We rent equipment to forestry contractors and fire services. Crews lay wet firebreaks with backpack pumps, and we want a battery-powered firefighting drone that does this ahead of the fire.

1. It carries 50 L (50 kg) of retardant mix in its own tank. Take-off mass is 110 kg at most, which leaves 60 kg for the aircraft with batteries.
2. It flies for 21 minutes on one charge at take-off mass.
3. It sprays at least 5.5 L/min in a band at least 5 m wide, from 3 to 7 m up.
4. With its rotors turning it stays inside a 3 m square. Folded, it fits our trailer bays: 1.25 m square and 1.1 m high.
5. If one motor fails with a full tank, it can still be landed.
6. Crews unfold it, fill it from cans and change batteries in gloves, without tools. Nobody lifts more than 10 kg to change a battery.
7. Electronics are protected to IP54 against ash, dust and spray. Retardant is salty and will stand in the tank between jobs.
8. Renters are hard on equipment. Our depots must be able to change blades, motors, landing gear and nozzles with hand tools. It lands on rough ground, often with part of its load.
9. We need 120 a year. We can pay up to €30,000 each with one set of batteries, so we expect little money to go into special tooling.

The maker we have in mind builds agricultural drones. It has an assembly hall, a small machine shop and an electronics bench. Its regular suppliers cover castings, composites, plastics moulding, sheet metal, machined parts, springs, tube work, rubber, wiring and coatings.

The designer's answer:

**1. Loads first**

- Full weight is 110 kg × 9.81 = 1,079 N. I want 1.8 times that in lift for gusts and control, so each of four arms must stand 486 N.
- A hard landing loads the aircraft the other way: tank, packs and pods all press down at several g.

**2. Eight rotors on four arms**

- Four single rotors lose, because one dead motor is a crash.
- Eight arms of equal length survive that. With 0.1 m between discs, though, the 3 m square allows only 0.81 m rotors, or 4.1 m² of disc, and there are eight arms to unlock.
- I put two rotors on each of four arms, one above and one below, turning opposite ways. The 47 inch (1,194 mm) rotors sweep 4 × 1.12 = 4.5 m². The smallest gap between neighbouring discs is 1,454 − 1,194 = 260 mm.
- With one motor dead, its arm and the opposite one give 20 kg each. At 110 kg the other two carry 35 kg each, out of 49.5 kg.

**3. Motors without gears**

- Ideal hover power is 1,079^1.5 / √(2 × 1.225 × 4.48) = 10.7 kW. At about 69 % overall efficiency that is 15.5 kW.
- Each rotor needs 8 to 10 N m at 1,800 rpm, and 18 N m at 2,430 rpm for 1.8 times the lift. A 100 × 30 mm outrunner kit gives 11 N m rated and 19 N m peak. On paper that needs no reducer, but it leaves only about 1 N m in hand, and the 69 % is an estimate. One rotor pair has to be measured, also on nearly empty packs, before the motor is settled.
- Two sealed 6003 bearings carry each shaft. The one next to the motor plate is held both ways, since the lower motor hangs upside down. The other floats on a wave spring.

**4. Arms that fold down**

- Folded sideways, a pod's middle would lie 606 mm from its hinge, and the next hinge is only 597 or 651 mm away. The arms therefore fold down 83.7°, until the pod's soft TPU nose rests on the skid.
- The 8 mm hinge pin lies 18 mm below the tube's axis, so thrust closes the joint. Moment there is 486 N × 0.606 m = 294 N m. With the butt force about 38 mm above the pin, the pin carries 7.7 kN, or 77 MPa in double shear.
- Landing opens the joint. The skids give way at about 9.7 g, so it must stand 5.6 kg × 9.7 g × 0.606 m = 323 N m. A fluted M60 × 2 sleeve pulls the faces together all round. The top of its lip is 46 mm above the pin, so each carries 7.0 kN, less than the pin does in flight. If only a third of the lip bears, that is 54 MPa. A toggle latch is quicker, but it pulls on one side and can be left half shut. The sleeve takes 17 turns, and a spring catch stops it from turning back. Its ten notches lie 0.2 mm of travel apart, so each sleeve must be fitted with one over the catch when the faces are tight.
- The arm tubes are carbon, 45 × 41 mm. At the root block's mouth 486 N × 776 mm / 2,781 mm³ = 136 MPa.

**5. A flat-plate frame that is also the power bay**

- Two 2.28 mm plates of 6061 stand 52 mm apart on milled 7075 root blocks. An arm's 396 N m becomes 7.3 kN in each plate. Two 6 mm dowels per plate take it at 267 MPa bearing pressure.
- Carbon plates would save about 1 kg a set. The price aim decides for laser-cut aluminium.
- Walls, arm glands, plug gaskets and two drain valves close the space between the plates. A vacuum-formed ASA cover on a foam seal shields the avionics on the deck.

**6. Four batteries, not one**

- Flying 21 minutes at 15.5 kW takes 5.4 kWh. One battery of that size weighs about 23 kg, over the lifting limit. Four packs of 44.4 V and 33 Ah hold 5.86 kWh and weigh 6.1 kg each.
- They slide on a sheet-metal tray, onto plugs under the frame, and are held by thumb screws. The radar in front swings up to let two of them out.
- Hover draws 350 A. Each pack has 25 mm² leads and its own terminal on two copper bus rings.

**7. A tank that hangs without fasteners**

- The tank is rotomoulded HDPE with 3 mm walls, because salt does not attack it. A blow mould costs too much for 120 a year.
- Its head rests on two angle rails under the battery tray, so no fastener pierces it. Spray rack and pumps hang on welded bosses.
- The rear neck takes the full 50 L. A line moulded into both sides of its tower marks 42 L, and the level shows through the undyed wall. The front neck sits lower, takes about 37 L and has an anti-spill valve.
- Two pumps of 3.25 L/min at 3 bar feed two nozzles each. A 5 m band from 3 m up needs fans of about 73°: 2 × atan(2.22 / 3).

**8. Legs**

- Two skids are bent from 22 × 2 mm 7075 tube, because 6061 would give way when one leg touches first. Stays run to the arm roots, and two ties through the battery cage join opposite legs.

**9. Leads through a folding arm**

- Six leads per arm pass above the pin. The outer row lies 25.7 mm from it, so folding draws 25.7 × 1.46 = 38 mm. The leads lie in waves in the outer tube, which give about 58 mm.
- Each motor has 10 mm² supply leads and a 150 A fuse. Two separate 5 V supplies feed the flight controller.

**How the pieces are made**

- Laser-cut, some folded: frame plates, walls, tray, cage panels, bulkhead, motor plates, hub plates and bus rings. Folds stay straight, and no special tools are needed.
- Turned and milled: hinges, sleeves, motor bases, bells, shafts, tank necks and caps. Bearing seats are round and open to a tool.
- Milled: root blocks, rotor hubs, clamps and spray tees.
- Extruded, then milled: pod brackets, with one section along their whole length.
- Bent or pressed flat while soft, then aged: skids, stays and ties. The skids are bent over a mandrel soon after quenching, because 7075 hardens by itself.
- Injection-moulded: the pods' nose and tail covers, eight a drone, with 1.5° of draft in their screw wells.
- Rotomoulded and vacuum-formed: tank and cover, large shells whose tools are cheap.
- Bought: motor kits, controllers, blades, carbon tubes, packs, pumps, nozzles, avionics, bearings and screws.

**Order of assembly**

1. Screw and dowel the root blocks to the lower plate. Add posts and pack plugs.
2. Complete the tank with necks, pumps and rack. Lift it with rails, tray and bulkhead to the plate, then close the cage.
3. Fit the leg ties, skids and stays.
4. Fit the inner arms, then the bus, then the outer arms with their pods. Plug in the leads.
5. Fit walls, deck, avionics and cover.
6. Slide in the packs, hang the radar and fit the rotors last.

For service, a motor comes off with its plate by four M5 screws, once its rotor is off and its controller is unscrewed to free the phase plug. Hatches in the deck reach the arm plugs and fuses.

**Check against the brief**

- 110 kg with 50 L: missed. Packs 24.4, pods 22.5, arms 5, frame 6, tank 4.5, legs 3 and electrics 2.5 make about 68 kg, or 118 kg full. Until 8 kg is found, the fill is limited to 42 L. Crews stop at the line on the rear neck's tower, because the neck itself takes all 50. The line is true only while the aircraft stands level. Packs and pods make up 47 kg, so denser cells and lighter motors have to be found.
- 21 minutes: missed. At 118 kg hover takes 17.2 kW, so 5.86 kWh lasts 20.4 minutes. With 42 L it lasts 22.7 minutes to empty packs, which is little reserve. The flight controller lands it with the usual fifth left, after 18 minutes; 21 would need 5.4 / 0.8 = 6.8 kWh, or 4 kg more in packs of today's cells. That would make 12 kg to be found, and the cage has no room for bigger packs, so it takes denser cells.
- Spray rate: met, 4 × 1.6 = 6.4 L/min. Band width: to be tested under the rotors' wash. Each fan also strikes a skid rail about 17° out, and the other side's fans have to fill that gap.
- 3 m square: met, 2.70 × 2.65 m. Folded: met, about 1.05 × 1.00 m and 0.99 m high.
- Landing with one motor dead: to be tested. At the 118 kg of a full tank the two arms beside the damaged one carry 39 kg each, which takes their motors past the rated 11 N m. How long they stand that has to be worked out first.
- No tools, 10 kg lift: met, with 6.1 kg packs. Work in gloves: to be tested, above all on the arms' small catches.
- IP54: to be tested, and only for the power bay and under the cover. The packs, the pods' controllers, the radar, the camera, the compass, the spray sensors and the pump drivers lie outside and must pass too. The motors are open, with varnished windings.
- Salty retardant: met in the tank and the spray pipes. Anodised aluminium pipes and tees would need flushing after each job. The pumps can't do that while mix stands in the tank, so both are PVC, which salt does not attack. Pumps, flowmeters and nozzles hold mix too: not shown until their makers name the wetted materials. A full pipe with its middle tee and flowmeter weighs about 0.15 kg and sags 1.5 N × 240³ / (48 × 3,000 × 1,815) = 0.08 mm between the cross tubes, so it is stiff enough. Each tee has a boss that gives its nozzle 20 mm of thread, because 6 mm would soon strip in plastic.
- Depot repairs: met for blades, motors, nozzles, skids and stays. The leg sockets' screws lie inside the sealed power bay, so changing a socket means lifting the deck. The arm tubes are bonded, so a broken arm comes back to the maker.
- Price: not costed. It needs quotes for bought pieces and machining, and for the injection moulds and extrusion die. Aluminium plates, laser-cut sheet, the rotomoulded tank and the vacuum-formed cover serve it.
- Landing on rough ground: to be tested, and the weak spot. I estimate that legs of 6061 would bend at 5.4 g, a touchdown of 0.84 m/s. Heavier tube would add to a mass that is already over, so automatic landing is held to 0.5 m/s. One leg touching first takes a quarter of the energy, or 0.84 / √4 = 0.42 m/s, so the skids must be over 0.5 / 0.42 = 1.2 times as strong. In the same tube size 7075 is 503 / 276 = 1.8 times as strong, which gives a skid 0.42 × 1.8 = 0.76 m/s on one leg and 9.7 g on all four. At 9.7 g each pod pulls on its arm with 533 N, a tenth more than in flight. That puts 149 MPa on the arm tubes and 293 MPa on the dowels' holes. The holes bear it, since 6061-T6 yields in bearing at about 386 MPa. The tubes' lay-up is still open, and their supplier has to state its strength. Stays, ties, cage and the tank's ledges gain nothing from the alloy. Their stress at 9.7 g has to be calculated, and a drop test must show what they stand above 5.4 g.

The model that follows has today's cells and motors, not the lighter ones that 50 L and 21 minutes need. Would 42 L and 18 minutes do for your crews until lighter packs and motors are found?

design.py (build123d, millimetres) builds the pieces and their assembly, and ends with product, the parts list, where each made piece names the folder of its shop programs. Part 1 of 4:

FILE: design.py
"""Coaxial firefighting quadcopter: four folding arms, eight rotors, a 50 L tank. The nose points to -x."""

import functools
from math import atan2, cos, degrees, radians, sin, sqrt, tan

from build123d import *


# ---- Arms. "s" is the distance along an arm from its origin on the centre line.
ARM_Z, ARM_SHIFT, REACH = 802, 27, 1028
HEADINGS = (45, 135, 225, 315)
TUBE_D, TUBE_BORE, SOCKET_D, SOCKET_DEPTH = 45, 41, 45.2, 38
LEAD_IN = 0.5
CLEAR = {3: 3.4, 4: 4.5, 5: 5.5, 6: 6.6, 10: 10.5}
CLINCH_HOLE = {4: 5.4, 5: 6.4}
FITTED = 5.1  # close holes for the 5 mm bolts and pins that clock the tubes; the joints are bonded in a jig that holds the rotor axes upright
ROOT_S, ROOT_L, ROOT_W, ROOT_H, ROOT_WAIST, ROOT_SCOOP = 172, 80, 66, 52, 51, 48
ROOT_SCREWS = [(x, z) for z in (8, ROOT_L - 8) for x in (-27.5, 27.5)]
ROOT_THREAD, ROOT_SHOULDER = 20, 6
ROOT_DOWELS, DOWEL_D, DOWEL_L, DOWEL_SEAT = [(-18.5, 8), (18.5, ROOT_L - 8)], 6, 10, 6.03  # they take the arm's moment into both plates
GLAND_T, GLAND_SQUEEZE, GLAND_GRIP = 4, 0.4, 0.15  # a rubber disc, slit to take the leads, grips them and shuts each arm off from the power bay
CROSS_BOLT_DROP = 10  # the root bolt passes under the leads
BOOT_S, BOOT_L, BOOT_D, BOOT_BORE = 278, 52, 49.6, 44.6  # the boot is stretched over the tube
COLLAR_S, COLLAR_L, COLLAR_D, COLLAR_GAP = 318, 10, 57, 1.5
COLLAR_EAR, COLLAR_SPAN, COLLAR_SCREW = 8, 80, 34.5

# ---- Arm fold
FOLD_S, FOLD = 422, 83.7  # the fold ends where the pod's soft nose rests on the skid
PIN_D, PIN_L, PIN_DROP, PIN_BORE = 8, 35, 18, 8.07  # a slip fit: the pin is bonded in the fork, turns in the tongue, and is shut in by the sleeve
KNUCKLE_R, KNUCKLE_TOP, KNUCKLE_ROOM, FORK_GAP, TONGUE_W, POCKET_R = 8.6, 7, 11.5, 16, 15.8, 3
POCKET_TOP = KNUCKLE_R + 0.4 + POCKET_R - PIN_DROP  # the pocket's corner begins above the sweep of the fork's nose
LEADWAY_D, LEADWAY_RISE, LEADWAY_MOUTH = 28, 6, 1
# The sleeve is a union nut: it screws onto the root, and its lip draws the arm's collar up until the two butt faces are tight
SLEEVE_FRONT, SLEEVE_LIP, SLEEVE_BACK, SLEEVE_D, SLEEVE_BORE, LIP_BORE = -21, 17, 24, 66, 57.8, 52.3
SLEEVE_THREAD, SLEEVE_PITCH, SLEEVE_THREAD_TO, SLEEVE_TRAVEL = 60, 2, 3, 34.5  # ISO 261 M60 x 2
SLEEVE_GROOVES, SLEEVE_GROOVE_W, SLEEVE_GROOVE_D = (-12, -1), 2, 65
SLEEVE_FLUTES, SLEEVE_FLUTE_D, SLEEVE_FLUTE_PCD, SLEEVE_FLUTE_FROM, NOTCH_W, NOTCH_DEPTH = 10, 10, 73, 4, 6.35, 2
HINGE_ROOT_D, HINGE_SHOULDER_D, HINGE_ARM_D, KNUCKLE_D, HINGE_RELIEF_D, HINGE_RELIEF_W = 54, 61, 52, 57.4, 57, 4  # knuckles and collar pass under the sleeve's crests
HINGE_SEAT, HINGE_WEB, HINGE_TO = -22, 16, 104
HINGE_FROM, HINGE_THREAD_FROM = HINGE_SEAT - SOCKET_DEPTH, HINGE_SEAT + HINGE_RELIEF_W
TUBE_PINS, TUBE_PIN_L, SPOT_D, SPOT_DEPTH = (-45, 90), 6, 9, 0.5  # short headed pins leave the tubes' bores free
# A leaf spring rises into a notch of the sleeve and keeps it from turning; a thumb holds it down in its slot, and its screw stops the sleeve
CATCH_T, CATCH_W, CATCH_TIP_W, CATCH_ANGLE, CATCH_R, CATCH_BEND, CATCH_TAIL, CATCH_SLOT_W, CATCH_FLOOR = 0.76, 7.6, 6, 5, 4, 5, 4.5, 8, 24.6
CATCH_Z = SLEEVE_BACK + SLEEVE_TRAVEL + 5.5 / 2
CATCH_L = CATCH_Z - CATCH_BEND - SLEEVE_BACK + NOTCH_DEPTH - 0.6
CATCH_SLOT = (SLEEVE_BACK - NOTCH_DEPTH, CATCH_Z + CATCH_TAIL - 3)
RELIEF_W = 6

# ---- Pod. z runs along the arm from the rotor axis.
POD_L, POD_W, POD_H, POD_RAIL, POD_CORE, POD_WEB = 120, 84, 76, 12, 52, 4  # section
POD_TUBE_END, POD_PIN, POD_BOSS, POD_BOSS_D, POD_THREAD = 8, -30, 29, 9, 14
POD_WINDOW, POD_WINDOW_Z, POD_WINDOW_R = (60, 40), 30, 8.5
MOUNT_T, MOUNT_SCREWS = 4.76, (100, 72)
MOUNT_VENT, MOUNT_VENT_AT = (20, 44), 41
ESC_SCREWS, ESC_FLANGE, ESC_BODY = (80, 64), 3, (94, 50, 20)
# Supply and phase plugs go into the controller's inner face, at (along the arm, toward its motor); they pass the leadways
LEAD_PLUG, LEAD_PLUG_NOSE, POLE_PITCH, LEAD_ROW = (24, 10, 16), (21, 7, 10), 7, 4.2
SUPPLY_PLUG_AT, PHASE_PLUG_AT = (23, LEAD_ROW), (MOUNT_VENT_AT, 1.5 * POLE_PITCH)
NOSE_DEPTH, TAIL_DEPTH, NOSE_WALL, TAIL_WALL, POD_WELL, DRAFT = 14, 7, 3, 2, 8.4, 1.5

# ---- Motor and rotor. z rises from the motor plate
MOTOR_D, BASE_T, PILOT_D, PILOT_H, BASE_PCD = 114, 8, 44, 2, 60
BASE_SPOKES, BASE_SPOKE_W, BASE_WINDOW = 4, 14, (29, 51)
BEARING_BORE, BEARING_D, BEARING_W, BEARING_Z, BEARING_SHOULDER = 17, 35, 10, (4, 42), 31  # 6003-2RS
# The lower bearing is pressed in and locates the shaft; the upper one floats on a wave spring. The shaft slides through both, and its screw clamps the inner rings and their spacer
BEARING_SEAT, FLOATING_SEAT, JOURNAL, SHAFT_FOOT = BEARING_D - 0.02, BEARING_D + 0.03, BEARING_BORE - 0.02, BEARING_Z[0] + 0.5
SPACER_D, SPACER_BORE, SPACER_L = 21, 17.1, BEARING_Z[1] - BEARING_Z[0] - BEARING_W
PRELOAD_H, CLIP_T, CLIP_GROOVE_W, CLIP_GROOVE_D = 2, 1.5, 1.6, 37  # groove for a DIN 472 circlip, 35 x 1.5
STACK_FROM, STACK_TO, STATOR_D, STATOR_BORE, STATOR_SLOTS = 16, 46, 100, 44, 24
MAGNET_BORE, YOKE_D, MAGNETS = 101, 110, 28
BELL_FROM, BELL_ROOF, BELL_TOP, BOSS_TOP, BOSS_D = 10, 54, 59, 66, 50
BELL_SPOKES, BELL_SPOKE_W, BELL_WINDOW = 6, 9, (29, 50)
SHAFT_SEAT, SHAFT_PRESS, SHAFT_HEAD, SHAFT_HEAD_H, SHAFT_BORE, SHAFT_BORE_DEPTH, SHAFT_THREAD = 20, 0.05, 24, 3, 12, 42, 14
RETAINER_D, RETAINER_T = 22, 2.28
HUB_W, HUB_PCD, HUB_LEDGE, HUB_PLATE_T, HUB_PILOT = 38, 38, 10, 3.04, SHAFT_HEAD + 0.05
BLADE_PIVOT, BLADE_ROOT_W, BLADE_ROOT_T, BLADE_FOLD = 44, 32, 12, 90
NYLON_D, NYLON_T, WAVE_D, WAVE_T, WAVE_GAP, SHOULDER_D, SHOULDER_L = 30, 1, 16, 0.5, 0.7, 8, 20  # wide washers take the blade's bending
HUB_H = HUB_LEDGE + NYLON_T + BLADE_ROOT_T + WAVE_GAP
HUB_BLOCK = 2 * BLADE_PIVOT - BLADE_ROOT_W
SHOULDER_FLOOR = HUB_H + HUB_PLATE_T - SHOULDER_L
# 47 inch blade: radius, leading edge, trailing edge, thickness, twist
BLADE_ROWS = [(BLADE_PIVOT + BLADE_ROOT_W, 14, -14, 10, 0), (86, 15, -16, 10, 10), (100, 19, -23, 10, 24), (130, 25, -37, 9.5, 32), (200, 28, -35, 8.5, 30), (320, 28, -31, 7, 24),
              (420, 25, -25, 5.5, 19), (510, 19, -20, 4, 14), (565, 10, -17, 3, 11), (597, -6, -14, 1.5, 10)]

# ---- Centre frame, power bus and avionics
PLATE_T, FRAME_X, FRAME_Y, FRAME_CORNER = 2.28, 243, 205, 278
FLOOR_Z, CEILING_Z = ARM_Z - ROOT_H / 2, ARM_Z + ROOT_H / 2
BELLY_Z, DECK_Z = FLOOR_Z - PLATE_T, CEILING_Z + PLATE_T
# The walls butt on the root blocks. A bead of sealant shuts their seams and tab slots, and is not drawn
WALL_T, SIDE_WALL_Y, END_WALL_X, SIDE_WALL_L, END_WALL_L, TAB_W, TAB_PLAY = 1.52, 200, 227, 357, 303, 24, 0.25
SIDE_TABS, END_TABS = (-120, 0, 120), (-70, 70)
WALL_PORT_D, WALL_PORT_Z, CAMERA_SCREWS = 16.2, 14, 32
POST_D, POST_THREAD = 8, 14
quad = lambda x, y: [(x, y), (-x, y), (-x, -y), (x, -y)]
FRAME_POSTS = quad(70, 188) + quad(215, 68) + quad(54, 38) + [(-10, 120), (-10, -120)]  # the inner six keep the upper plate from buckling under the arms' thrust
COVER_POSTS = quad(70, 108)
GROMMET_HOLE, GROMMET_BORE, GROMMET_LIP = 16, 11, 1
HARNESS_HOLE, SIGNAL_S, SENSOR_HOLE, FEED_HOLE = (110, 138), 146, (54, 18), (35, -92)
HATCH_S, HATCH, FUSE_HATCH_AT, FUSE_HATCH = 124, (56, 52), (28, -78), (40, 48)  # with the cover off, a hand reaches the arms' plugs and every fuse through these
DRAINS, DRAIN_HOLE = [(-30, 130), (-30, -130)], 8
# The radar hangs in front of the packs, and is swung up between two thumb screws to let them out
RADAR_X, RADAR_SIZE, RADAR_DROP, RADAR_NECK_W, RADAR_SLOT, RADAR_SWING = -238, (20, 120, 70), 14, 60, (8, 9), 90
RADAR_SHEET, RADAR_EAR_R, RADAR_FOOT, RADAR_SCREWS, RADAR_LEAD, RADAR_LEAD_HOLE = 1.9, 9, 27, (19, 40), (-200, 15.5), 6
RADAR_Z = BELLY_Z - RADAR_SHEET - RADAR_SIZE[0] / 2
BUS_X, BUS_Y, BUS_CORNER, BUS_WIDTH, BUS_T, BUS_GAP = 110, 75, 80, 24, 1.52, 14
BUS_POSTS, BUS_POST_D, BUS_POST_H = quad(30, 63), 14, 24.5
BUS_Z = FLOOR_Z + BUS_POST_H + BUS_T + BUS_GAP / 2
BUS_TERMINAL, PLUG_END, TERMINAL_Y, TERMINAL_END = 8, 58, 16.5, 24
MOTOR_FUSES, MOTOR_FUSE, MOTOR_FUSE_SEAT = (32, 48), (12, 34, 9), 5.5
FUSE_AT, FUSE_SIZE = BUS_POSTS[3], (12, 22, 8)  # the board's feed is fused where it leaves the plus ring
BOARD_X, BOARD_SIZE, BOARD_T, BOARD_SCREWS, STANDOFF_H = 108, (84, 124), 1.6, (74, 114), 8
BOARD_Z = CEILING_Z + STANDOFF_H
# Sockets of the hub board, from its middle
BOARD_PORTS = {"feed": (-22, -51), "payload": (-18, 52), "flight": (-35, 0), "radio": (-35, 24), "radar": (-35, 37), "camera": (-35, -24), "stop": (-35, -37),
               **{f"pack {i + 1}": (-26, y) for i, y in enumerate((27, 9, -9, -27))},
               **{f"esc {i + 1}": at for i, at in enumerate([(24, 55), (24, 47), (8, 55), (8, 47), (8, -47), (8, -55), (24, -47), (24, -55)])}}
CONTROLLER_SIZE, RADIO_X, RADIO_SIZE, RECEIVER_AT, RECEIVER_SIZE = (84, 64, 22), -98, (60, 84, 18), (-25, 85), (56, 40, 14)

# ---- Cover. A facet is its heading, the x of its origin, and a lower and an upper point (distance, height).
COVER_RIM, COVER_SHOULDER, COVER_TOP, HUMP_TOP, COVER_WALL, COVER_ROUND = 805, 865, 877, 881, 2.5, 7
COVER_DECK = [*[(a, 0, (225, COVER_RIM), (214, 830)) for a in (90, 270)], *[(a, 0, (214, 830), (155, COVER_SHOULDER)) for a in (90, 270)],
              *[(a, 0, (260, COVER_RIM), (251, 834)) for a in (0, 180)], *[(a, 0, (251, 834), (150, 858)) for a in (0, 180)],
              *[(a, ARM_SHIFT * (1 if a in (45, 315) else -1), *slope) for a in HEADINGS for slope in (((294, COVER_RIM), (286, 838)), ((286, 831), (260, 846)))]]
COVER_CROWN = [*[(a, 0, (146, 862), (126, COVER_TOP)) for a in (90, 270)], (180, 0, (160, 853), (131, COVER_TOP)), (0, 0, (150, 853), (134, COVER_TOP))]
COVER_HUMPS = [[(90 * side, 0, (136, 862), (114, HUMP_TOP)), (-90 * side, 0, (-46, 862), (-56, HUMP_TOP)), (0, 0, (204, 853), (180, HUMP_TOP)),
                (180, 0, (-124, 870), (-142, HUMP_TOP))] for side in (1, -1)]
ARCH_D, CAMERA_Z, CAMERA_NOTCH = 50, FLOOR_Z + 24, 20
PANEL_SIZE, PANEL_T, PANEL_X = (252, 242), 1.5, -2
WHIPS, WHIP_D, WHIP_TOP = [(-175, 70), (-175, -70)], 12, 988
STUBS, STUB_D, STUB_TOP = [(0, 164), (0, -164)], 30, 936
MAST, PUCK_D, PUCK_H, PUCK_TOP = (196, 0), 58, 22, 928
FOOT_H, GAITER_L, GAITER_WALL, GAITER_SQUEEZE = 10, 36, 2, 0.5  # a gaiter of closed-cell foam stands on each antenna's foot and seals its hole in the cover
COVER_HOLES = [*[(at, WHIP_D - 2 * GAITER_SQUEEZE) for at in (*WHIPS, MAST)], *[(at, STUB_D - 2 * GAITER_SQUEEZE) for at in STUBS], *[(at, CLEAR[4]) for at in COVER_POSTS]]
COVER_POST_H = COVER_TOP - COVER_WALL - DECK_Z
FOAM_T, FOAM_W, FOAM_IN = 6, 6, 2.5  # the cover's sloping roof squeezes the foam's outer edge by 35 to 40 % all round, and its inner edge less

# ---- Landing gear: the corners of a skid's centre line are (x, z) in a plane that leans outward.
SKID_D, SKID_WALL, SKID_R, SKID_Y, SKID_LEAN = 22, 2, 48, 367, 10
HIP, KNEE, TOE, SKID_END_Y = (138, 760), (213, 152), (552, SKID_D / 2), 152
LEG_SOCKET_Y, LEG_SOCKET, LEG_SOCKET_SCREWS, LEG_SOCKET_THREAD, LEG_SOCKET_BORE = 179, (44, 28, 27.5), (32, 16), 14, 22.2
CROSS_BAR_D, CROSS_BAR_BORE, CROSS_BAR_SPIGOT, CROSS_BAR_END = 19.05, 14.8, 17.75, 192  # it joins the two skids' ends and takes their splay
LEG_CLAMP_Z, LEG_CLAMP_L, LEG_CLAMP_D, LEG_CLAMP_EAR, LEG_CLAMP_SCREW, LEG_CLAMP_SPAN = 527, 18, 29, 8, 24.5, 60
STAY_D, STAY_WALL, STAY_FLAT, STAY_END, STAY_TOP_Z = 12, 1.5, 26, 8, 750
STAY_DRAIN = (2.5, 48)  # size and place of the hole that drains the anodising bath
LUG_T, LUG_R, LUG_W, LUG_TIP_W, LUG_HEEL, LUG_DROP = 4.76, 6, 70, 26, 8, 34
TIE_Z, TIE_HOLE, TIE_CLIP_T, TIE_CLIP_W, TIE_CLIP_REACH = 643, 20, 0.8, 20, 23  # a tube through the cage ties each leg to its opposite and halves its bending

# ---- Battery cage and packs
TRAY_TOP, TRAY_SIZE, TRAY_DROP, TRAY_T, BEND_R = 662, (386, 356), 58, 1.9, 2
TRAY_WINDOWS, TRAY_WINDOW = quad(102, 87), (144, 108)
CAGE_T, CAGE_SHOULDER, CAGE_TOP_L, CAGE_FLANGE, CAGE_SCREW_Y = 1.9, 744, 206, 30, 166
CAGE_TOP_SCREWS, CAGE_SCREWS, CAGE_SCREW_Z = (-92, -68, 68, 92), (-170, -60, 60, 170), 614
CAGE_WINDOWS, CAGE_WINDOW, CAGE_WINDOW_Z = (-137, -46, 46, 137), (72, 104), 680
# A bulkhead between the front and rear packs takes the cage's side load: it is screwed to tray and lower plate, and tabbed into both panels
BULKHEAD_T, BULKHEAD_FLANGE, BULKHEAD_SCREW_X, BULKHEAD_TAB_Z = 1.52, 21, 13, 716
BULKHEAD_FOOT_L, BULKHEAD_TOP_L, BULKHEAD_FOOT_SCREWS, BULKHEAD_TOP_SCREWS = 344, 292, (-160, -50, 50, 160), (-135, -50, 50, 135)
BULKHEAD_WINDOWS, BULKHEAD_WINDOW_D = (-126, -44, 44, 126), 56
GUIDE_L, GUIDE_H, GUIDE_T, GUIDE_TABS, GUIDE_TAB_H = 372, 14, 5, (-160, -60, 60, 160), 3.5  # a rail between the left and right packs
PACK_SIZE, PACK_GAP, PACK_RUNNER = (194, 174, 81), 2, 2
PACK_LIP, PACK_SCREWS, PACK_SCREW_Z = (3, 64, 36), (-20, 20), 646
PACK_HEAD, BAIL_D, BAIL_SPAN, BAIL_DROP, BAIL_R, BAIL_Z = (14, 150, 68), 8, 124, 50, 14, 728  # the head holds fuse, protection and switch
BAIL_LUG, BAIL_LUG_Y, BAIL_OUT = (12, 12, 14), 39, 5
PACK_Y, PACK_FACE = GUIDE_T / 2 + 0.5 + PACK_SIZE[1] / 2, PACK_GAP + PACK_SIZE[0]
# A pack's floating socket slides onto a plug that hangs under the lower plate on a gasket; the plug's sizes run inward from the pack's face
PACK_PLUG, PLUG_FOOT, PLUG_NOSE, PLUG_FLOAT, PLUG_DROP, PACK_TAB, PACK_TAB_GAP = (46, 56, 22), (26, 2), (14, 44, 14), 1, 14, (20, 56, 30), 4
PLUG_NECK, PLUG_NECK_AT, PLUG_SCREWS, PLUG_GASKET_T, PLUG_GASKET_SEATED = (23, 15), 23, (6, 40), 1.5, 1.2

TANK_X, TANK_WALL, TANK_FLOOR, SUMP_Z, TANK_WAIST = -15, 3, 356, 312, 505
# The tank's head rests on two rails, and foam pads under the tray hold it down
LEDGE_Z, RAIL_L, RAIL_W, RAIL_T = 626, 360, 20, 2
PADS, PAD, PAD_SEATED = quad(76, 157), (90, 16, 5), 3.5
TANK_TOP = TRAY_TOP - TRAY_T - PAD_SEATED
TANK_BOWL = [(0, TANK_FLOOR, 0), (176, TANK_FLOOR, 20), (247, 418, 70), (265, 478, 80), (264, 520, 30), (271, 534, 20), (271, 552, 14), (140, 620, 0), (0, 620, 0)]
TANK_SUMP, BOWL_BLEND = [(0, SUMP_Z, 0), (46, SUMP_Z, 8), (100, 366, 0), (0, 366, 0)], 12
TANK_CROWN, TANK_CROWN_R, CROWN_TOP, TANK_HEAD, TANK_HEAD_R, TANK_EDGE_R, TANK_BLEND = (378, 305), 70, 633, (286, 348), 24, 6, 3
TANK_NOSE = [(180, 0, (250, 420), (318, 500)), (125, 0, (212, 420), (236, 500)), (235, 0, (212, 420), (236, 500)), (0, 0, (-150, 420), (-150, 500))]
FILLER_AT, FILLER_TILT = (-246, 0, 553), 35
# The front neck takes 37 L and has a valve that keeps a fuller tank from spilling. The rear neck takes the whole 50 L, and lies under the packs' way out
TOWER_X, TOWER_W, TOWER_TOP = 252, 96, 629
TANK_TOWER = [(0, TOWER_X, (-20, 500), (TOWER_W / 2, 585)), *[(a, TOWER_X, (TOWER_W / 2, 500), (TOWER_W / 2, TOWER_TOP)) for a in (0, 90, 180, 270)]]
VENT_AT, VENT_D = TRAY_WINDOWS[0], 16  # the vent's seat lies above the rear neck's lip
FILL_LIMIT, FILL_MARK_L, FILL_MARK_H = 42, 30, 2  # litres that keep take-off mass at 110 kg, and the line that marks them; the figures beside it are not drawn
NECK_THREAD, NECK_PITCH, NECK_H, NECK_BORE, NECK_SPIGOT, NECK_FLANGE_D, NECK_FLANGE_T, NECK_RELIEF_D = 68, 3, 22, 56, 62, 78, 3, 63.5
GASKET_T, GASKET_SEATED, STRAINER_RIM_D, STRAINER_RIM_T = 2, 1.6, 58.5, 2
CAP_D, CAP_FROM, CAP_FLUTES, CAP_FLUTE_D, CAP_FLUTE_PCD = 84, 6, 12, 12, 92
CAP_SEAT = NECK_H + GASKET_SEATED
FILLER_CAP_TOP, OUTLET_CAP_TOP, OUTLET_ROOM, OUTLET_ROOM_D, OUTLET_PORT_Z = 30, 61, 41, 44, 33  # the outlet's ports have 2 d of thread
PORT_D, PORT_PITCH = 10, 1  # ISO 261 M10 x 1 port for nozzles, barbs and level switch

# ---- Spray rack
RACK_X, RACK_Y, RACK_SCREW_Y, PIPE_D, PIPE_WALL, PIPE_L, PIPE_PORT = 120, 281, 60, 16, 1.5, 330, 6
RACK_CLIP_T, RACK_CLIP_W, RACK_CLIP_REACH = 2, 15, 20  # DIN 3016 rubber-lined clip
RACK_Z, RACK_SCREW_X = TANK_FLOOR - 1 - RACK_CLIP_T - PIPE_D / 2, RACK_X - RACK_CLIP_REACH
BOSS_Z, TANK_BOSS_D, BOSS_FLANGE_D, BOSS_FLANGE_T, INSERT_D, INSERT_L = RACK_Z - PIPE_D / 2, 18, 26, 2, 7, 12  # rack and pumps hang on bosses welded to the floor, which stays unpierced
TEE_D, TEE_IN, TEE_OUT, TEE_BORE, TEE_SOCKET_FLOOR, TEE_PORT = 30, 34, 14, 16.1, 10, 8
TEE_BOSS_D, TEE_DROP = 20, PIPE_D / 2 + 1 + 2 * PORT_D  # the boss gives a nozzle 2 d of thread in plastic
PUMP_Y, PUMP_D, PUMP_HEAD, PUMP_SCREWS, PUMP_FOOT, PUMP_RISER = 154, 44, (56, 44, 28), (32, 120), 3, 12
HOSE_Z, HOSE_D, HOSE_BORE, BARB_L, HEX_T = SUMP_Z - OUTLET_PORT_Z, 12, 8, 18, 5
HOSE_FROM, HOSE_TO = CAP_D / 2 + HEX_T, PUMP_Y - PUMP_D / 2 - PUMP_RISER - 1
SHORT_HOSE_FROM, METER_FROM = PUMP_Y + PUMP_D / 2 + 2, 216
COCK_AT, COCK_L, COCK_W, COCK_PLUG_D, COCK_BORE = 17, 40, 18, 12, 6  # a drain cock at the lowest point
UNDER_SCREWS = quad(RACK_SCREW_X, RACK_SCREW_Y) + quad(*PUMP_SCREWS)

# ---- Lathe outlines, (radius, z)
c = LEAD_IN
HINGE_ROOT_BACK = [(HINGE_ROOT_D / 2 - 1, HINGE_FROM), (HINGE_ROOT_D / 2, HINGE_FROM + 1), (HINGE_ROOT_D / 2, HINGE_SEAT - 7), (HINGE_SHOULDER_D / 2, HINGE_SEAT - 4),
                   (HINGE_SHOULDER_D / 2, HINGE_SEAT)]
HINGE_ROOT_FRONT = [(KNUCKLE_D / 2, KNUCKLE_R), (KNUCKLE_D / 2, 0), (SLEEVE_THREAD / 2, -1.5), (SLEEVE_THREAD / 2, HINGE_SEAT)]
HINGE_ROOT_BORE = [(SOCKET_D / 2 + c, HINGE_FROM), (SOCKET_D / 2, HINGE_FROM + c), (SOCKET_D / 2, HINGE_SEAT), (0, HINGE_SEAT)]
HINGE_ARM_BACK = [(HINGE_ARM_D / 2 - 1, HINGE_TO), (HINGE_ARM_D / 2, HINGE_TO - 1), (HINGE_ARM_D / 2, SLEEVE_LIP), (KNUCKLE_D / 2, SLEEVE_LIP)]
HINGE_ARM_BORE = [(SOCKET_D / 2 + c, HINGE_TO), (SOCKET_D / 2, HINGE_TO - c), (SOCKET_D / 2, HINGE_TO - SOCKET_DEPTH), (TUBE_BORE / 2, HINGE_TO - SOCKET_DEPTH),
                  (TUBE_BORE / 2, HINGE_WEB), (0, HINGE_WEB)]
SLEEVE_OUT = [(SLEEVE_D / 2 - 1, SLEEVE_FRONT), (SLEEVE_D / 2, SLEEVE_FRONT + 1), (SLEEVE_D / 2, SLEEVE_BACK - 4), (SLEEVE_D / 2 - 2, SLEEVE_BACK)]
SLEEVE_IN = [(SLEEVE_THREAD / 2, SLEEVE_FRONT), (SLEEVE_THREAD / 2, SLEEVE_THREAD_TO), (SLEEVE_BORE / 2, SLEEVE_THREAD_TO), (SLEEVE_BORE / 2, SLEEVE_LIP),
             (LIP_BORE / 2 + 0.3, SLEEVE_LIP), (LIP_BORE / 2, SLEEVE_LIP + 0.3), (LIP_BORE / 2, SLEEVE_BACK)]
BASE_TOP, STATOR_SEAT = BEARING_Z[1] + BEARING_W, STATOR_BORE / 2 - 0.03
BASE_UPPER = [(STATOR_SEAT - c, BASE_TOP), (STATOR_SEAT, BASE_TOP - c), (STATOR_SEAT, STACK_FROM), (STATOR_BORE / 2 + 2, STACK_FROM), (STATOR_BORE / 2 + 2, BASE_T),
              (MOTOR_D / 2 - c, BASE_T), (MOTOR_D / 2, BASE_T - c), (MOTOR_D / 2, 2)]
BASE_LOWER = [(PILOT_D / 2 - c, -PILOT_H), (PILOT_D / 2, c - PILOT_H), (PILOT_D / 2, 0), (MOTOR_D / 2 - 2, 0), (MOTOR_D / 2, 2)]
BASE_UPPER_BORE = [(FLOATING_SEAT / 2 + c, BASE_TOP), (FLOATING_SEAT / 2, BASE_TOP - c), (FLOATING_SEAT / 2, BEARING_Z[1] - PRELOAD_H), (BEARING_SHOULDER / 2, BEARING_Z[1] - PRELOAD_H)]
BASE_LOWER_BORE = [(BEARING_SEAT / 2 + c, -PILOT_H), (BEARING_SEAT / 2, c - PILOT_H), (BEARING_SEAT / 2, BEARING_Z[0] + BEARING_W), (BEARING_SHOULDER / 2, BEARING_Z[0] + BEARING_W)]
YOKE_SEAT = YOKE_D / 2 + 0.04
BELL_SKIRT = [(MOTOR_D / 2 - c, BELL_FROM), (MOTOR_D / 2, BELL_FROM + c), (MOTOR_D / 2, BELL_TOP - 4)]
BELL_CROWN = [(BOSS_D / 2 - c, BOSS_TOP), (BOSS_D / 2, BOSS_TOP - c), (BOSS_D / 2, BELL_TOP), (MOTOR_D / 2 - 4, BELL_TOP), (MOTOR_D / 2, BELL_TOP - 4)]
BELL_ROOM = [(YOKE_SEAT + c, BELL_FROM), (YOKE_SEAT, BELL_FROM + c), (YOKE_SEAT, STACK_TO), (YOKE_D / 2 - 1, STACK_TO), (YOKE_D / 2 - 1, BELL_ROOF), (SHAFT_SEAT / 2, BELL_ROOF)]
BELL_MOUTH = [(SHAFT_SEAT / 2 + c, BOSS_TOP), (SHAFT_SEAT / 2, BOSS_TOP - c)]
SHAFT_TOP, SHAFT_FIT = BOSS_TOP + SHAFT_HEAD_H, (SHAFT_SEAT + SHAFT_PRESS) / 2
SHAFT_OUT = [(JOURNAL / 2 - c, SHAFT_FOOT), (JOURNAL / 2, SHAFT_FOOT + c), (JOURNAL / 2, BASE_TOP), (SHAFT_FIT - 0.3, BASE_TOP), (SHAFT_FIT, BASE_TOP + 1),
             (SHAFT_FIT, BOSS_TOP), (SHAFT_HEAD / 2, BOSS_TOP), (SHAFT_HEAD / 2, SHAFT_TOP - c), (SHAFT_HEAD / 2 - c, SHAFT_TOP)]
NECK_OUT = [(NECK_THREAD / 2 - 2, NECK_H), (NECK_THREAD / 2, NECK_H - 2), (NECK_THREAD / 2, NECK_FLANGE_T), (NECK_FLANGE_D / 2, NECK_FLANGE_T), (NECK_FLANGE_D / 2, 0)]
NECK_FOOT = [(NECK_SPIGOT / 2 - c, -TANK_WALL), (NECK_SPIGOT / 2, c - TANK_WALL), (NECK_SPIGOT / 2, 0), (NECK_FLANGE_D / 2, 0)]
NECK_MOUTH = [(STRAINER_RIM_D / 2 + 0.15, NECK_H), (STRAINER_RIM_D / 2 + 0.15, NECK_H - STRAINER_RIM_T), (NECK_BORE / 2, NECK_H - STRAINER_RIM_T)]
CAP_RIM = [(CAP_D / 2 - 1, CAP_FROM), (CAP_D / 2, CAP_FROM + 1)]
FILLER_CAP_OUT = [(CAP_D / 2, FILLER_CAP_TOP - 5), (CAP_D / 2 - 3, FILLER_CAP_TOP - 2), (CAP_D / 4 + 2, FILLER_CAP_TOP - 2), (CAP_D / 4, FILLER_CAP_TOP)]
OUTLET_CAP_OUT = [(CAP_D / 2, OUTLET_CAP_TOP - 8), (CAP_D / 2 - 8, OUTLET_CAP_TOP)]
CROSS_BAR_OUT = [(CROSS_BAR_SPIGOT / 2 - 1, CROSS_BAR_END), (CROSS_BAR_SPIGOT / 2, CROSS_BAR_END - 1), (CROSS_BAR_SPIGOT / 2, SKID_END_Y - 1), (CROSS_BAR_D / 2, SKID_END_Y - 1)]
TEE_OUTLINE = [(TEE_D / 2 - 4, -TEE_IN), (TEE_D / 2 - 3, 1 - TEE_IN), (TEE_D / 2 - 3, -TEE_OUT - 3), (TEE_D / 2, -TEE_OUT), (TEE_D / 2, TEE_OUT - 3), (TEE_D / 2 - 3, TEE_OUT)]
TEE_SOCKET = [(TEE_BORE / 2 + c, -TEE_IN), (TEE_BORE / 2, c - TEE_IN), (TEE_BORE / 2, -TEE_SOCKET_FLOOR), (TEE_PORT / 2, -TEE_SOCKET_FLOOR)]
BOSS_FOOT = BOSS_Z - TANK_FLOOR
TANK_BOSS_OUT = [(BOSS_FLANGE_D / 2, BOSS_FOOT), (BOSS_FLANGE_D / 2, BOSS_FOOT + BOSS_FLANGE_T), (TANK_BOSS_D / 2, BOSS_FOOT + 2 * BOSS_FLANGE_T), (TANK_BOSS_D / 2, -c), (TANK_BOSS_D / 2 - c, 0)]
SPACER_OUTLINE = [(SPACER_BORE / 2 + c, SPACER_L), (SPACER_BORE / 2, SPACER_L - c), (SPACER_BORE / 2, 0), (SPACER_D / 2, 0), (SPACER_D / 2, SPACER_L)]

UP = (Align.CENTER, Align.CENTER, Align.MIN)
DOWN = (Align.CENTER, Align.CENTER, Align.MAX)
EAST = (Align.MIN, Align.CENTER, Align.CENTER)


# ================================================================ Frames and shared shapes

def ray(angle, length=1.0):
    return Vector(length * cos(radians(angle)), length * sin(radians(angle)))


def facing(origin, z_dir, x_dir=None):
    return Plane(origin, x_dir=x_dir, z_dir=z_dir).location


def along(s):
    """On an arm: x across, y up, z outward."""
    return Plane.YZ.offset(s).location


def spot(frame, *point):
    return (frame * Pos(*point)).position


def way(frame, *direction):
    return spot(frame, *direction) - frame.position


def grid(width, height):
    return quad(width / 2, height / 2)


def circle_of(diameter, count, start=0.0):
    return [tuple(ray(start + 360 * i / count, diameter / 2))[:2] for i in range(count)]


FLIP = Rot(180, 0, 0)
ARMS = [Pos(ARM_SHIFT * (1 if ray(a).X > 0 else -1), 0, ARM_Z) * Rot(0, 0, a) for a in HEADINGS]
FILLER = Pos(FILLER_AT) * Rot(0, -FILLER_TILT, 0)
TOP_FILLER = Pos(TOWER_X, 0, TOWER_TOP)
OUTLET = Pos(0, 0, SUMP_Z) * FLIP
NECKS = [FILLER, OUTLET, TOP_FILLER]
OUTLET_PORTS = [facing((0, 0, OUTLET_PORT_Z), ray(a)) for a in (90, 180, 270)]
ROOT_HOLES = [tuple(spot(arm, ROOT_S + z, x, 0))[:2] for arm in ARMS for x, z in ROOT_SCREWS]
DOWEL_HOLES = [tuple(spot(arm, ROOT_S + z, x, 0))[:2] for arm in ARMS for x, z in ROOT_DOWELS]
LEG_SOCKETS = quad(HIP[0], LEG_SOCKET_Y)
LEG_SOCKET_HOLES = [(x + u, y + v) for x, y in LEG_SOCKETS for u, v in grid(*LEG_SOCKET_SCREWS)]
CAGE_HOLES = [(x, side * CAGE_SCREW_Y) for side in (1, -1) for x in CAGE_TOP_SCREWS]
PLUG_HOLES = [at for x in PLUG_SCREWS for at in quad(PACK_FACE - x, PACK_Y)]
BULKHEAD_FOOT_HOLES, BULKHEAD_TOP_HOLES = ([(BULKHEAD_SCREW_X, y) for y in row] for row in (BULKHEAD_FOOT_SCREWS, BULKHEAD_TOP_SCREWS))
RADAR_HOLES = [(RADAR_X + RADAR_SCREWS[0], side * RADAR_SCREWS[1] / 2) for side in (1, -1)]
BOARD_HOLES = [(BOARD_X + x, y) for x, y in grid(*BOARD_SCREWS)]
RADAR_PIVOTS = [facing((0, side * RADAR_NECK_W / 2, 0), (0, side, 0)) for side in (1, -1)]
DECK_GROMMETS = [SENSOR_HOLE, (SENSOR_HOLE[0], -SENSOR_HOLE[1]), HARNESS_HOLE]
ARM_PORTS = [Pos(0, 0, BUS_Z - ARM_Z) * arm * Pos(BUS_CORNER, 0, 0) for arm in ARMS]
PACK_PORTS = [Rot(0, 0, a) * Pos(BUS_X, y, BUS_Z) for a in (0, 180) for y in (TERMINAL_Y, -TERMINAL_Y)]
BUS_PORTS = ARM_PORTS + PACK_PORTS
SIDE_WALLS = [Rot(0, 0, a) * facing((0, WALL_T - SIDE_WALL_Y, FLOOR_Z), (0, -1, 0), (1, 0, 0)) for a in (0, 180)]
END_WALLS = [Rot(0, 0, a) * facing((END_WALL_X - WALL_T, 0, FLOOR_Z), (1, 0, 0), (0, 1, 0)) for a in (0, 180)]

# An arm's leads: each motor has a row of plus, minus and signal. Diameter, place across in the gland, place across in the bundle
ARM_LEADS, GLAND_ROW = [(6.5, 4.5, 3.5), (6.5, -4.5, -3.5), (3, -11.5, -8.5)], 5


def on_skid_plane(x, z):
    return Vector(x, SKID_Y - (z - SKID_D / 2) * tan(radians(SKID_LEAN)), z)


def skid_corners():
    half = [Vector(HIP[0], SKID_END_Y, HIP[1]), *(on_skid_plane(*at) for at in (HIP, KNEE, TOE))]
    return [Vector(-p.X, p.Y, p.Z) for p in half] + half[::-1]


def stay_points():
    """The clamp's middle on the leg, the leg's direction, and the stay's lower and upper bolt. The stay lies square to its arm."""
    knee, hip = on_skid_plane(*KNEE), on_skid_plane(*HIP)
    leg = (hip - knee).normalized()
    middle = low = knee + leg * ((LEG_CLAMP_Z - knee.Z) / leg.Z)
    for _ in range(12):
        top = spot(ARMS[0], (low - ARMS[0].position).dot(ray(HEADINGS[0])), 0, STAY_TOP_Z - ARM_Z)
        low = middle + ((top - middle) - leg * (top - middle).dot(leg)).normalized() * LEG_CLAMP_SCREW
    return middle, leg, low, top


CLAMP_AT, LEG_WAY, STAY_LOW, STAY_TOP = stay_points()
STAY_S = (STAY_TOP - ARMS[0].position).dot(ray(HEADINGS[0]))
STAY_L = (STAY_TOP - STAY_LOW).length + 2 * STAY_END
STAY_WAY, STAY_THIN = (STAY_TOP - STAY_LOW).normalized(), LEG_WAY.cross(STAY_LOW - CLAMP_AT).normalized()
STAY_TWIST = degrees(atan2(STAY_THIN.cross(ray(HEADINGS[0])).dot(STAY_WAY), STAY_THIN.dot(ray(HEADINGS[0]))))
LUG_S = ROOT_S + ROOT_SCREWS[-1][1]
LUG_REACH = STAY_S - STAY_WALL - LUG_S
TIE_WAY = (Vector(0, 1, 0) - LEG_WAY * LEG_WAY.Y).normalized()  # outward, square to the leg
TIE_CLIP_AT = CLAMP_AT + LEG_WAY * ((TIE_Z + TIE_WAY.Z * TIE_CLIP_REACH - CLAMP_AT.Z) / LEG_WAY.Z)
TIE_EYE, TIE_THIN = TIE_CLIP_AT - TIE_WAY * TIE_CLIP_REACH, TIE_WAY.cross(LEG_WAY)
TIE_L = 2 * (TIE_EYE.Y + STAY_END)


def turned(outline):
    """An outline (radius, z), revolved about z."""
    with BuildPart() as part:
        with BuildSketch(Plane.XZ):
            Polygon(*outline, align=None)
        revolve(axis=Axis.Z)
    return part.part


def ring(outside, bore, start, end):
    return turned([(bore / 2, start), (outside / 2, start), (outside / 2, end), (bore / 2, end)])


def drilled(diameter, depth):
    """A blind hole down from z = 0, with the drill's point."""
    return turned([(0, 0), (diameter / 2, 0), (diameter / 2, -depth), (0, -depth - 0.3 * diameter)])


def tapped(size, depth):
    """A blind thread down from z = 0, drawn at its major diameter."""
    return ring(size, 0, -depth, 0)


def reamed(diameter, start, end):
    """A through bore with a lead-in at both mouths."""
    r = diameter / 2
    return turned([(0, start), (r + LEAD_IN, start), (r, start + LEAD_IN), (r, end - LEAD_IN), (r + LEAD_IN, end), (0, end)])


def octagon(half_x, half_y, corner):
    """The frame's outline, with its corners cut square to the arms at s = corner."""
    run = ARM_SHIFT + corner * sqrt(2)
    with BuildSketch() as outline:
        Rectangle(2 * half_x, 2 * half_y)
        chamfer(outline.vertices(), half_x + half_y - run)
        fillet(outline.vertices(), 6)
    return outline.sketch


def bent_edge(thickness, radius, height):
    """Section of a flange that leaves a sheet's edge at x = 0 and rises to the given height."""
    with BuildSketch() as section:
        with Locations((0, thickness + radius)):
            Circle(thickness + radius)
            Circle(radius, mode=Mode.SUBTRACT)
        Rectangle(thickness + radius, thickness + radius, align=Align.MIN, mode=Mode.INTERSECT)
        with Locations((radius, thickness + radius)):
            Rectangle(thickness, height - thickness - radius, align=Align.MIN)
    return section.sketch


def seated(start, end, shoulder):
    """A tube's socket along z, open at start with a lead-in, and the tube's own bore from its shoulder to the end."""
    r, inward = SOCKET_D / 2, 1 if end > start else -1
    return turned([(0, start), (r + LEAD_IN, start), (r, start + inward * LEAD_IN), (r, shoulder), (TUBE_BORE / 2, shoulder), (TUBE_BORE / 2, end - inward * LEAD_IN),
                   (TUBE_BORE / 2 + LEAD_IN, end), (0, end)])


def pin_seats(outside):
    """A hole along z through both walls of a socket, with a spot face at each end."""
    with BuildPart() as seats:
        Cylinder(FITTED / 2, outside + 2)
        with Locations(*[turn * Pos(0, 0, outside / 2 - SPOT_DEPTH) for turn in (Pos(), FLIP)]):
            Cylinder(SPOT_D / 2, 2 * SPOT_DEPTH, align=UP)
    return seats.part


def faceted(facets, bottom, top, rounding, inset):
    """A convex body of flat facets with rounded edges; inset gives its inside."""
    with BuildPart() as body:
        with Locations((0, 0, bottom)):
            Box(800, 800, top - rounding - bottom, align=UP)
        for heading, x, (d0, z0), (d1, z1) in facets:
            normal = (ray(heading, z1 - z0) + Vector(0, 0, d0 - d1)).normalized()
            split(bisect_by=Plane(ray(heading, d0) + Vector(x, 0, z0) - normal * rounding, z_dir=normal), keep=Keep.BOTTOM)
        offset(amount=rounding - inset, kind=Kind.ARC)
    return body.part


# ================================================================ Centre frame

def plate_outline():
    """What both frame plates share: outline, wall slots, root screws and dowels, and post screws."""
    with BuildSketch() as plate:
        add(octagon(FRAME_X, FRAME_Y, FRAME_CORNER))
        for walls, tabs in ((SIDE_WALLS, SIDE_TABS), (END_WALLS, END_TABS)):
            for wall in walls:
                with Locations(*[tuple(spot(wall, x, 0, WALL_T / 2))[:2] for x in tabs]):
                    Rectangle(TAB_W + TAB_PLAY, WALL_T + TAB_PLAY, rotation=0 if walls is SIDE_WALLS else 90, mode=Mode.SUBTRACT)
        for places, d in ((ROOT_HOLES, CLEAR[5]), (DOWEL_HOLES, DOWEL_SEAT), (FRAME_POSTS, CLEAR[4])):
            with Locations(*places):
                Circle(d / 2, mode=Mode.SUBTRACT)
    return plate.sketch


def make_lower_plate():
    with BuildPart() as plate:
        with BuildSketch():
            add(plate_outline())
            for places, d in ((LEG_SOCKET_HOLES + BUS_POSTS + RADAR_HOLES + PLUG_HOLES + BULKHEAD_TOP_HOLES, CLEAR[4]), (CAGE_HOLES, CLEAR[5]), ([HARNESS_HOLE], GROMMET_HOLE),
                              ([RADAR_LEAD], RADAR_LEAD_HOLE), (DRAINS, DRAIN_HOLE)):
                with Locations(*places):
                    Circle(d / 2, mode=Mode.SUBTRACT)
            with Locations(*quad(PACK_FACE - PLUG_NECK_AT, PACK_Y)):
                SlotOverall(*[size + 0.5 for size in PLUG_NECK], mode=Mode.SUBTRACT)
        extrude(amount=PLATE_T)
    return plate.part


def make_upper_plate():
    with BuildPart() as plate:
        with BuildSketch():
            add(plate_outline())
            for places, d in ((COVER_POSTS, CLEAR[4]), (DECK_GROMMETS, GROMMET_HOLE), (BOARD_HOLES, 4.2), ([*WHIPS, *STUBS, MAST], CLEAR[6])):
                with Locations(*places):
                    Circle(d / 2, mode=Mode.SUBTRACT)
            with Locations(*[Pos(0, 0, -ARM_Z) * arm * Pos(HATCH_S, 0, 0) for arm in ARMS]):
                RectangleRounded(*HATCH, 10, mode=Mode.SUBTRACT)
            with Locations(FUSE_HATCH_AT):
                RectangleRounded(*FUSE_HATCH, 10, mode=Mode.SUBTRACT)
        extrude(amount=PLATE_T)
    return plate.part


def wall_outline(length, tabs):
    with BuildSketch() as wall:
        Rectangle(length, ROOT_H, align=(Align.CENTER, Align.MIN))
        with Locations(*[(x, ROOT_H / 2) for x in tabs]):
            Rectangle(TAB_W, ROOT_H + 2 * PLATE_T - 2 * TAB_PLAY)
    return wall.sketch


def make_side_wall():
    with BuildPart() as wall:
        extrude(wall_outline(SIDE_WALL_L, SIDE_TABS), WALL_T)
    return wall.part


def make_end_wall():
    """In front its port takes the camera's lead, at the rear the stop button."""
    with BuildPart() as wall:
        extrude(wall_outline(END_WALL_L, END_TABS), WALL_T)
        with Locations((0, WALL_PORT_Z)):
            Hole(WALL_PORT_D / 2)
        with Locations(*[(x * CAMERA_SCREWS / 2, WALL_PORT_Z) for x in (1, -1)]):
            Hole(CLEAR[3] / 2)
    return wall.part


def radar_foot():
    """The flat of the radar's bracket between its two bends, about the pivot."""
    with BuildSketch() as foot:
        with Locations((-RADAR_EAR_R, 0)):
            Rectangle(RADAR_EAR_R + RADAR_FOOT, RADAR_NECK_W - 2 * BEND_R, align=(Align.MIN, Align.CENTER))
        with Locations(*[(x - RADAR_X, y) for x, y in RADAR_HOLES]):
            Circle(CLINCH_HOLE[4] / 2, mode=Mode.SUBTRACT)
    return foot.sketch


def radar_ear():
    """From the end of its bend; y runs toward the pivot."""
    pivot = RADAR_SIZE[0] / 2 - BEND_R
    with BuildSketch() as ear:
        Rectangle(2 * RADAR_EAR_R, pivot, align=(Align.CENTER, Align.MIN))
        with Locations((0, pivot)):
            Circle(RADAR_EAR_R)
            Circle(FITTED / 2, mode=Mode.SUBTRACT)
        Rectangle(2 * RADAR_EAR_R, 2 * RADAR_EAR_R, align=(Align.CENTER, Align.MAX), mode=Mode.SUBTRACT)
    return ear.sketch


def make_radar_bracket():
    """Built with its ears up; it is fitted upside down."""
    with BuildPart() as bracket:
        extrude(radar_foot(), RADAR_SHEET)
        for heading in (90, 270):
            edge = Rot(0, 0, heading) * Pos(RADAR_NECK_W / 2 - BEND_R, 0, 0)
            with BuildSketch(edge * Plane.XZ.location):
                add(bent_edge(RADAR_SHEET, BEND_R, RADAR_SHEET + BEND_R + 1))
            extrude(amount=RADAR_EAR_R, both=True)
            with BuildSketch(edge * facing((BEND_R, 0, RADAR_SHEET + BEND_R), (1, 0, 0), (0, 1, 0))):
                add(radar_ear())
            extrude(amount=RADAR_SHEET)
    return bracket.part


def post(diameter, height, thread):
    with BuildPart() as body:
        Cylinder(diameter / 2, height, align=UP)
        chamfer(body.edges().filter_by(GeomType.CIRCLE), LEAD_IN)
        with Locations(Pos(0, 0, height), FLIP):
            add(tapped(4, thread), mode=Mode.SUBTRACT)
    return body.part


def make_frame_post():
    return post(POST_D, ROOT_H, POST_THREAD)


def make_cover_post():
    return post(POST_D, COVER_POST_H, POST_THREAD)


def make_bus_post():
    return post(BUS_POST_D, BUS_POST_H, BUS_POST_H / 2)


def make_bus_ring():
    """Plus above, minus below: the same ring, turned over. It is insulated with epoxy powder, except under its terminals."""
    with BuildPart() as bus:
        with BuildSketch():
            add(octagon(BUS_X, BUS_Y, BUS_CORNER))
            add(octagon(BUS_X - BUS_WIDTH, BUS_Y - BUS_WIDTH, BUS_CORNER - BUS_WIDTH), mode=Mode.SUBTRACT)
            with Locations(*[tuple(spot(port, -BUS_TERMINAL, BUS_TERMINAL, 0))[:2] for port in BUS_PORTS]):
                Circle(CLEAR[6] / 2, mode=Mode.SUBTRACT)
            with Locations(*BUS_POSTS):
                Circle(CLEAR[4] / 2, mode=Mode.SUBTRACT)
        extrude(amount=BUS_T)
    return bus.part


def make_hub_board():
    with BuildPart() as board:
        with BuildSketch():
            RectangleRounded(*BOARD_SIZE, 3)
            with Locations(*grid(*BOARD_SCREWS)):
                Circle(1.6, mode=Mode.SUBTRACT)
        extrude(amount=BOARD_T)
    return board.part

def root_outline():
    """The root block from above, waisted between its screws; y runs against the arm."""
    with BuildSketch() as outline:
        with Locations((0, -ROOT_L / 2)):
            RectangleRounded(ROOT_W, ROOT_L, 2)
        with Locations(*[(side * (ROOT_WAIST / 2 + 15), -ROOT_L / 2) for side in (1, -1)]):
            RectangleRounded(30, ROOT_SCOOP, 9, mode=Mode.SUBTRACT)
    return outline.sketch


def make_root_block():
    with BuildPart() as block:
        with BuildSketch(Plane.ZX.rotated((0, 90, 0))):
            add(root_outline())
        extrude(amount=ROOT_H / 2, both=True)
        add(seated(ROOT_L, 0, ROOT_SHOULDER), mode=Mode.SUBTRACT)
        with Locations(*[facing((x, side * ROOT_H / 2, z), (0, side, 0)) for x, z in ROOT_SCREWS for side in (1, -1)]):
            add(tapped(5, ROOT_THREAD), mode=Mode.SUBTRACT)
        with Locations(*[facing((x, side * ROOT_H / 2, z), (0, side, 0)) for x, z in ROOT_DOWELS for side in (1, -1)]):
            Cylinder(DOWEL_SEAT / 2, DOWEL_L - PLATE_T, align=DOWN, mode=Mode.SUBTRACT)
            Cylinder((DOWEL_D - 0.1) / 2, DOWEL_L - PLATE_T + 0.6, align=DOWN, mode=Mode.SUBTRACT)
        with Locations(facing((0, -CROSS_BOLT_DROP, ROOT_L / 2), (1, 0, 0))):
            Cylinder(FITTED / 2, 2 * ROOT_W, mode=Mode.SUBTRACT)
    return block.part


def make_root_gland():
    with BuildPart() as gland:
        with BuildSketch():
            Circle(TUBE_BORE / 2 + GLAND_SQUEEZE)
            for d, across, _ in ARM_LEADS:
                with Locations(*[(side * across, BUS_Z - ARM_Z + side * GLAND_ROW) for side in (1, -1)]):
                    Circle((d - GLAND_GRIP) / 2, mode=Mode.SUBTRACT)
        extrude(amount=GLAND_T)
    return gland.part


def half_clamp_outline(bore, outside, gap, ear, span):
    """Half a collar above the x axis, with an ear to each side."""
    with BuildSketch() as outline:
        Circle(outside / 2)
        RectangleRounded(span, gap + 2 * ear, 1.5)
        fillet([v for v in outline.vertices() if abs(Vector(v).length - outside / 2) < 0.01 and abs(v.Y) > 1], 3.5)
        Circle(bore / 2, mode=Mode.SUBTRACT)
        with Locations((0, gap / 2)):
            Rectangle(4 * outside, outside, align=(Align.CENTER, Align.MIN), mode=Mode.INTERSECT)
    return outline.sketch


def collar_outline():
    return half_clamp_outline(BOOT_D - 0.4, COLLAR_D, COLLAR_GAP, COLLAR_EAR, COLLAR_SPAN)


def make_boot_collar():
    """One of two like halves that squeeze the boot onto the arm: one ear is drilled, the other tapped."""
    with BuildPart() as half:
        extrude(collar_outline(), COLLAR_L / 2, both=True)
        for side, d in ((1, CLEAR[4]), (-1, 4)):
            with Locations(facing((side * COLLAR_SCREW, 0, 0), (0, 1, 0))):
                Cylinder(d / 2, COLLAR_D, mode=Mode.SUBTRACT)
    return half.part


@functools.cache
def cover_body(inset):
    with BuildPart() as body:
        add(faceted(COVER_DECK, COVER_RIM - 15, COVER_SHOULDER, COVER_ROUND, inset))
        add(faceted(COVER_CROWN, 846, COVER_TOP, COVER_ROUND, inset))
        for hump in COVER_HUMPS:
            add(faceted(hump, 836, HUMP_TOP, COVER_ROUND, inset))
    return body.part


def make_cover():
    with BuildPart() as cover:
        add(cover_body(0))
        add(cover_body(COVER_WALL), mode=Mode.SUBTRACT)
        split(bisect_by=Plane.XY.offset(COVER_RIM))
        with Locations(*[arm * along(BOOT_S - 10) for arm in ARMS]):
            Cylinder(ARCH_D / 2, BOOT_L, align=UP, mode=Mode.SUBTRACT)
        with Locations(facing((-FRAME_X, 0, CAMERA_Z), (-1, 0, 0))):
            Cylinder(CAMERA_NOTCH / 2, 30, align=UP, mode=Mode.SUBTRACT)
        for at, d in COVER_HOLES:
            with Locations((*at, COVER_RIM)):
                Cylinder(d / 2, HUMP_TOP - COVER_RIM, align=UP, mode=Mode.SUBTRACT)
    return cover.part


def make_top_panel():
    with BuildPart() as panel:
        with BuildSketch():
            with Locations((PANEL_X, 0)):
                RectangleRounded(*PANEL_SIZE, 6)
            with Locations(*COVER_POSTS):
                Circle(CLEAR[4] / 2, mode=Mode.SUBTRACT)
        extrude(amount=PANEL_T)
    return panel.part


def make_cover_seal():
    with BuildPart() as seal:
        with BuildSketch():
            for inset, mode in ((FOAM_IN, Mode.ADD), (FOAM_IN + FOAM_W, Mode.SUBTRACT)):
                add(octagon(FRAME_X - inset, FRAME_Y - inset, FRAME_CORNER - inset), mode=mode)
        extrude(amount=FOAM_T)
    return seal.part


# ================================================================ Arms

def knuckle_line():
    """A knuckle from the side, (toward its mate, up from the pin): three points of its round nose, and the tangent on which it runs out."""
    heel = ray(-55, KNUCKLE_R)
    points = [Vector(sqrt(KNUCKLE_R ** 2 - KNUCKLE_TOP ** 2), KNUCKLE_TOP), Vector(KNUCKLE_R, 0), heel, heel + ray(-145, 10)]
    return [(p.X, p.Y) for p in points]


def knuckle_waste(toward):
    """What is milled off round a knuckle that points toward +z (1) or -z (-1)."""
    line, far = knuckle_line(), 2 * KNUCKLE_R
    with BuildPart() as waste:
        with BuildSketch(Plane((0, -PIN_DROP, 0), x_dir=(0, 0, toward), z_dir=(-toward, 0, 0))):
            with BuildLine():
                ThreePointArc(*line[:3])
                Polyline(*line[2:], (line[-1][0], -far), (far, -far), (far, far), (line[0][0], far), line[0])
            make_face()
        extrude(amount=KNUCKLE_D, both=True)
    return waste.part


def hinge_holes(pins_z, outside):
    """The hinge pin's bore, the seats of the tube's pins, and the way for the leads."""
    with BuildPart() as holes:
        with Locations(facing((0, -PIN_DROP, 0), (1, 0, 0))):
            Cylinder(PIN_BORE / 2, 2 * KNUCKLE_D)
        with Locations(facing((0, 0, pins_z), (0, 1, 0))):
            add(pin_seats(outside))
        with Locations((0, LEADWAY_RISE, 0)):
            r, mouth = LEADWAY_D / 2, LEADWAY_MOUTH
            Cylinder(r, 2 * SOCKET_DEPTH - 20)
            add(turned([(0, -mouth), (r, -mouth), (r + mouth, 0), (r, mouth), (0, mouth)]))
    return holes.part


def make_hinge_root():
    """The fork on the inner tube, with the thread for the sleeve."""
    with BuildPart() as root:
        add(turned([*HINGE_ROOT_BACK, *HINGE_ROOT_FRONT[::-1], (0, KNUCKLE_R), *HINGE_ROOT_BORE[::-1]]))
        add(ring(SLEEVE_D, HINGE_RELIEF_D, HINGE_SEAT, HINGE_THREAD_FROM), mode=Mode.SUBTRACT)
        with Locations((0, KNUCKLE_TOP - PIN_DROP, 0)):
            Box(SLEEVE_D, SLEEVE_D, SLEEVE_D, align=(Align.CENTER, Align.MIN, Align.MIN), mode=Mode.SUBTRACT)
        with Locations((0, LEADWAY_RISE, -KNUCKLE_ROOM)):
            Box(FORK_GAP, SLEEVE_D, SLEEVE_D, align=(Align.CENTER, Align.MAX, Align.MIN), mode=Mode.SUBTRACT)
        add(knuckle_waste(1), mode=Mode.SUBTRACT)
        add(hinge_holes(TUBE_PINS[0], HINGE_ROOT_D), mode=Mode.SUBTRACT)
    return root.part


def catch_slot():
    with BuildSketch(Plane((0, CATCH_FLOOR, sum(CATCH_SLOT) / 2), x_dir=(0, 0, 1), z_dir=(0, 1, 0))) as slot:
        SlotCenterToCenter(CATCH_SLOT[1] - CATCH_SLOT[0], CATCH_SLOT_W)
    return slot.sketch


def make_hinge_arm():
    """The tongue on the outer tube, with the collar that the sleeve pulls on and the slot for the catch."""
    with BuildPart() as arm:
        add(turned([*HINGE_ARM_BACK, (KNUCKLE_D / 2, -KNUCKLE_R), (0, -KNUCKLE_R), *HINGE_ARM_BORE[::-1]]))
        with BuildSketch():
            Circle(SLEEVE_D / 2)
            with Locations((0, KNUCKLE_TOP - PIN_DROP)):
                Rectangle(TONGUE_W, SLEEVE_D, align=(Align.CENTER, Align.MAX), mode=Mode.SUBTRACT)
        extrude(amount=-SLEEVE_D, mode=Mode.SUBTRACT)
        with BuildSketch():
            with Locations(*[(side * (TONGUE_W / 2 + SLEEVE_D / 4), POCKET_TOP - SLEEVE_D / 4) for side in (1, -1)]):
                RectangleRounded(SLEEVE_D / 2, SLEEVE_D / 2, POCKET_R)
        extrude(amount=KNUCKLE_ROOM, mode=Mode.SUBTRACT)
        add(knuckle_waste(-1), mode=Mode.SUBTRACT)
        add(hinge_holes(TUBE_PINS[1], HINGE_ARM_D), mode=Mode.SUBTRACT)
        extrude(catch_slot(), HINGE_ARM_D / 2 - CATCH_FLOOR + 1, mode=Mode.SUBTRACT)
        with Locations(facing((0, CATCH_FLOOR, CATCH_Z), (0, 1, 0))):
            add(tapped(3, CATCH_FLOOR - TUBE_BORE / 2 + 1), mode=Mode.SUBTRACT)
    return arm.part
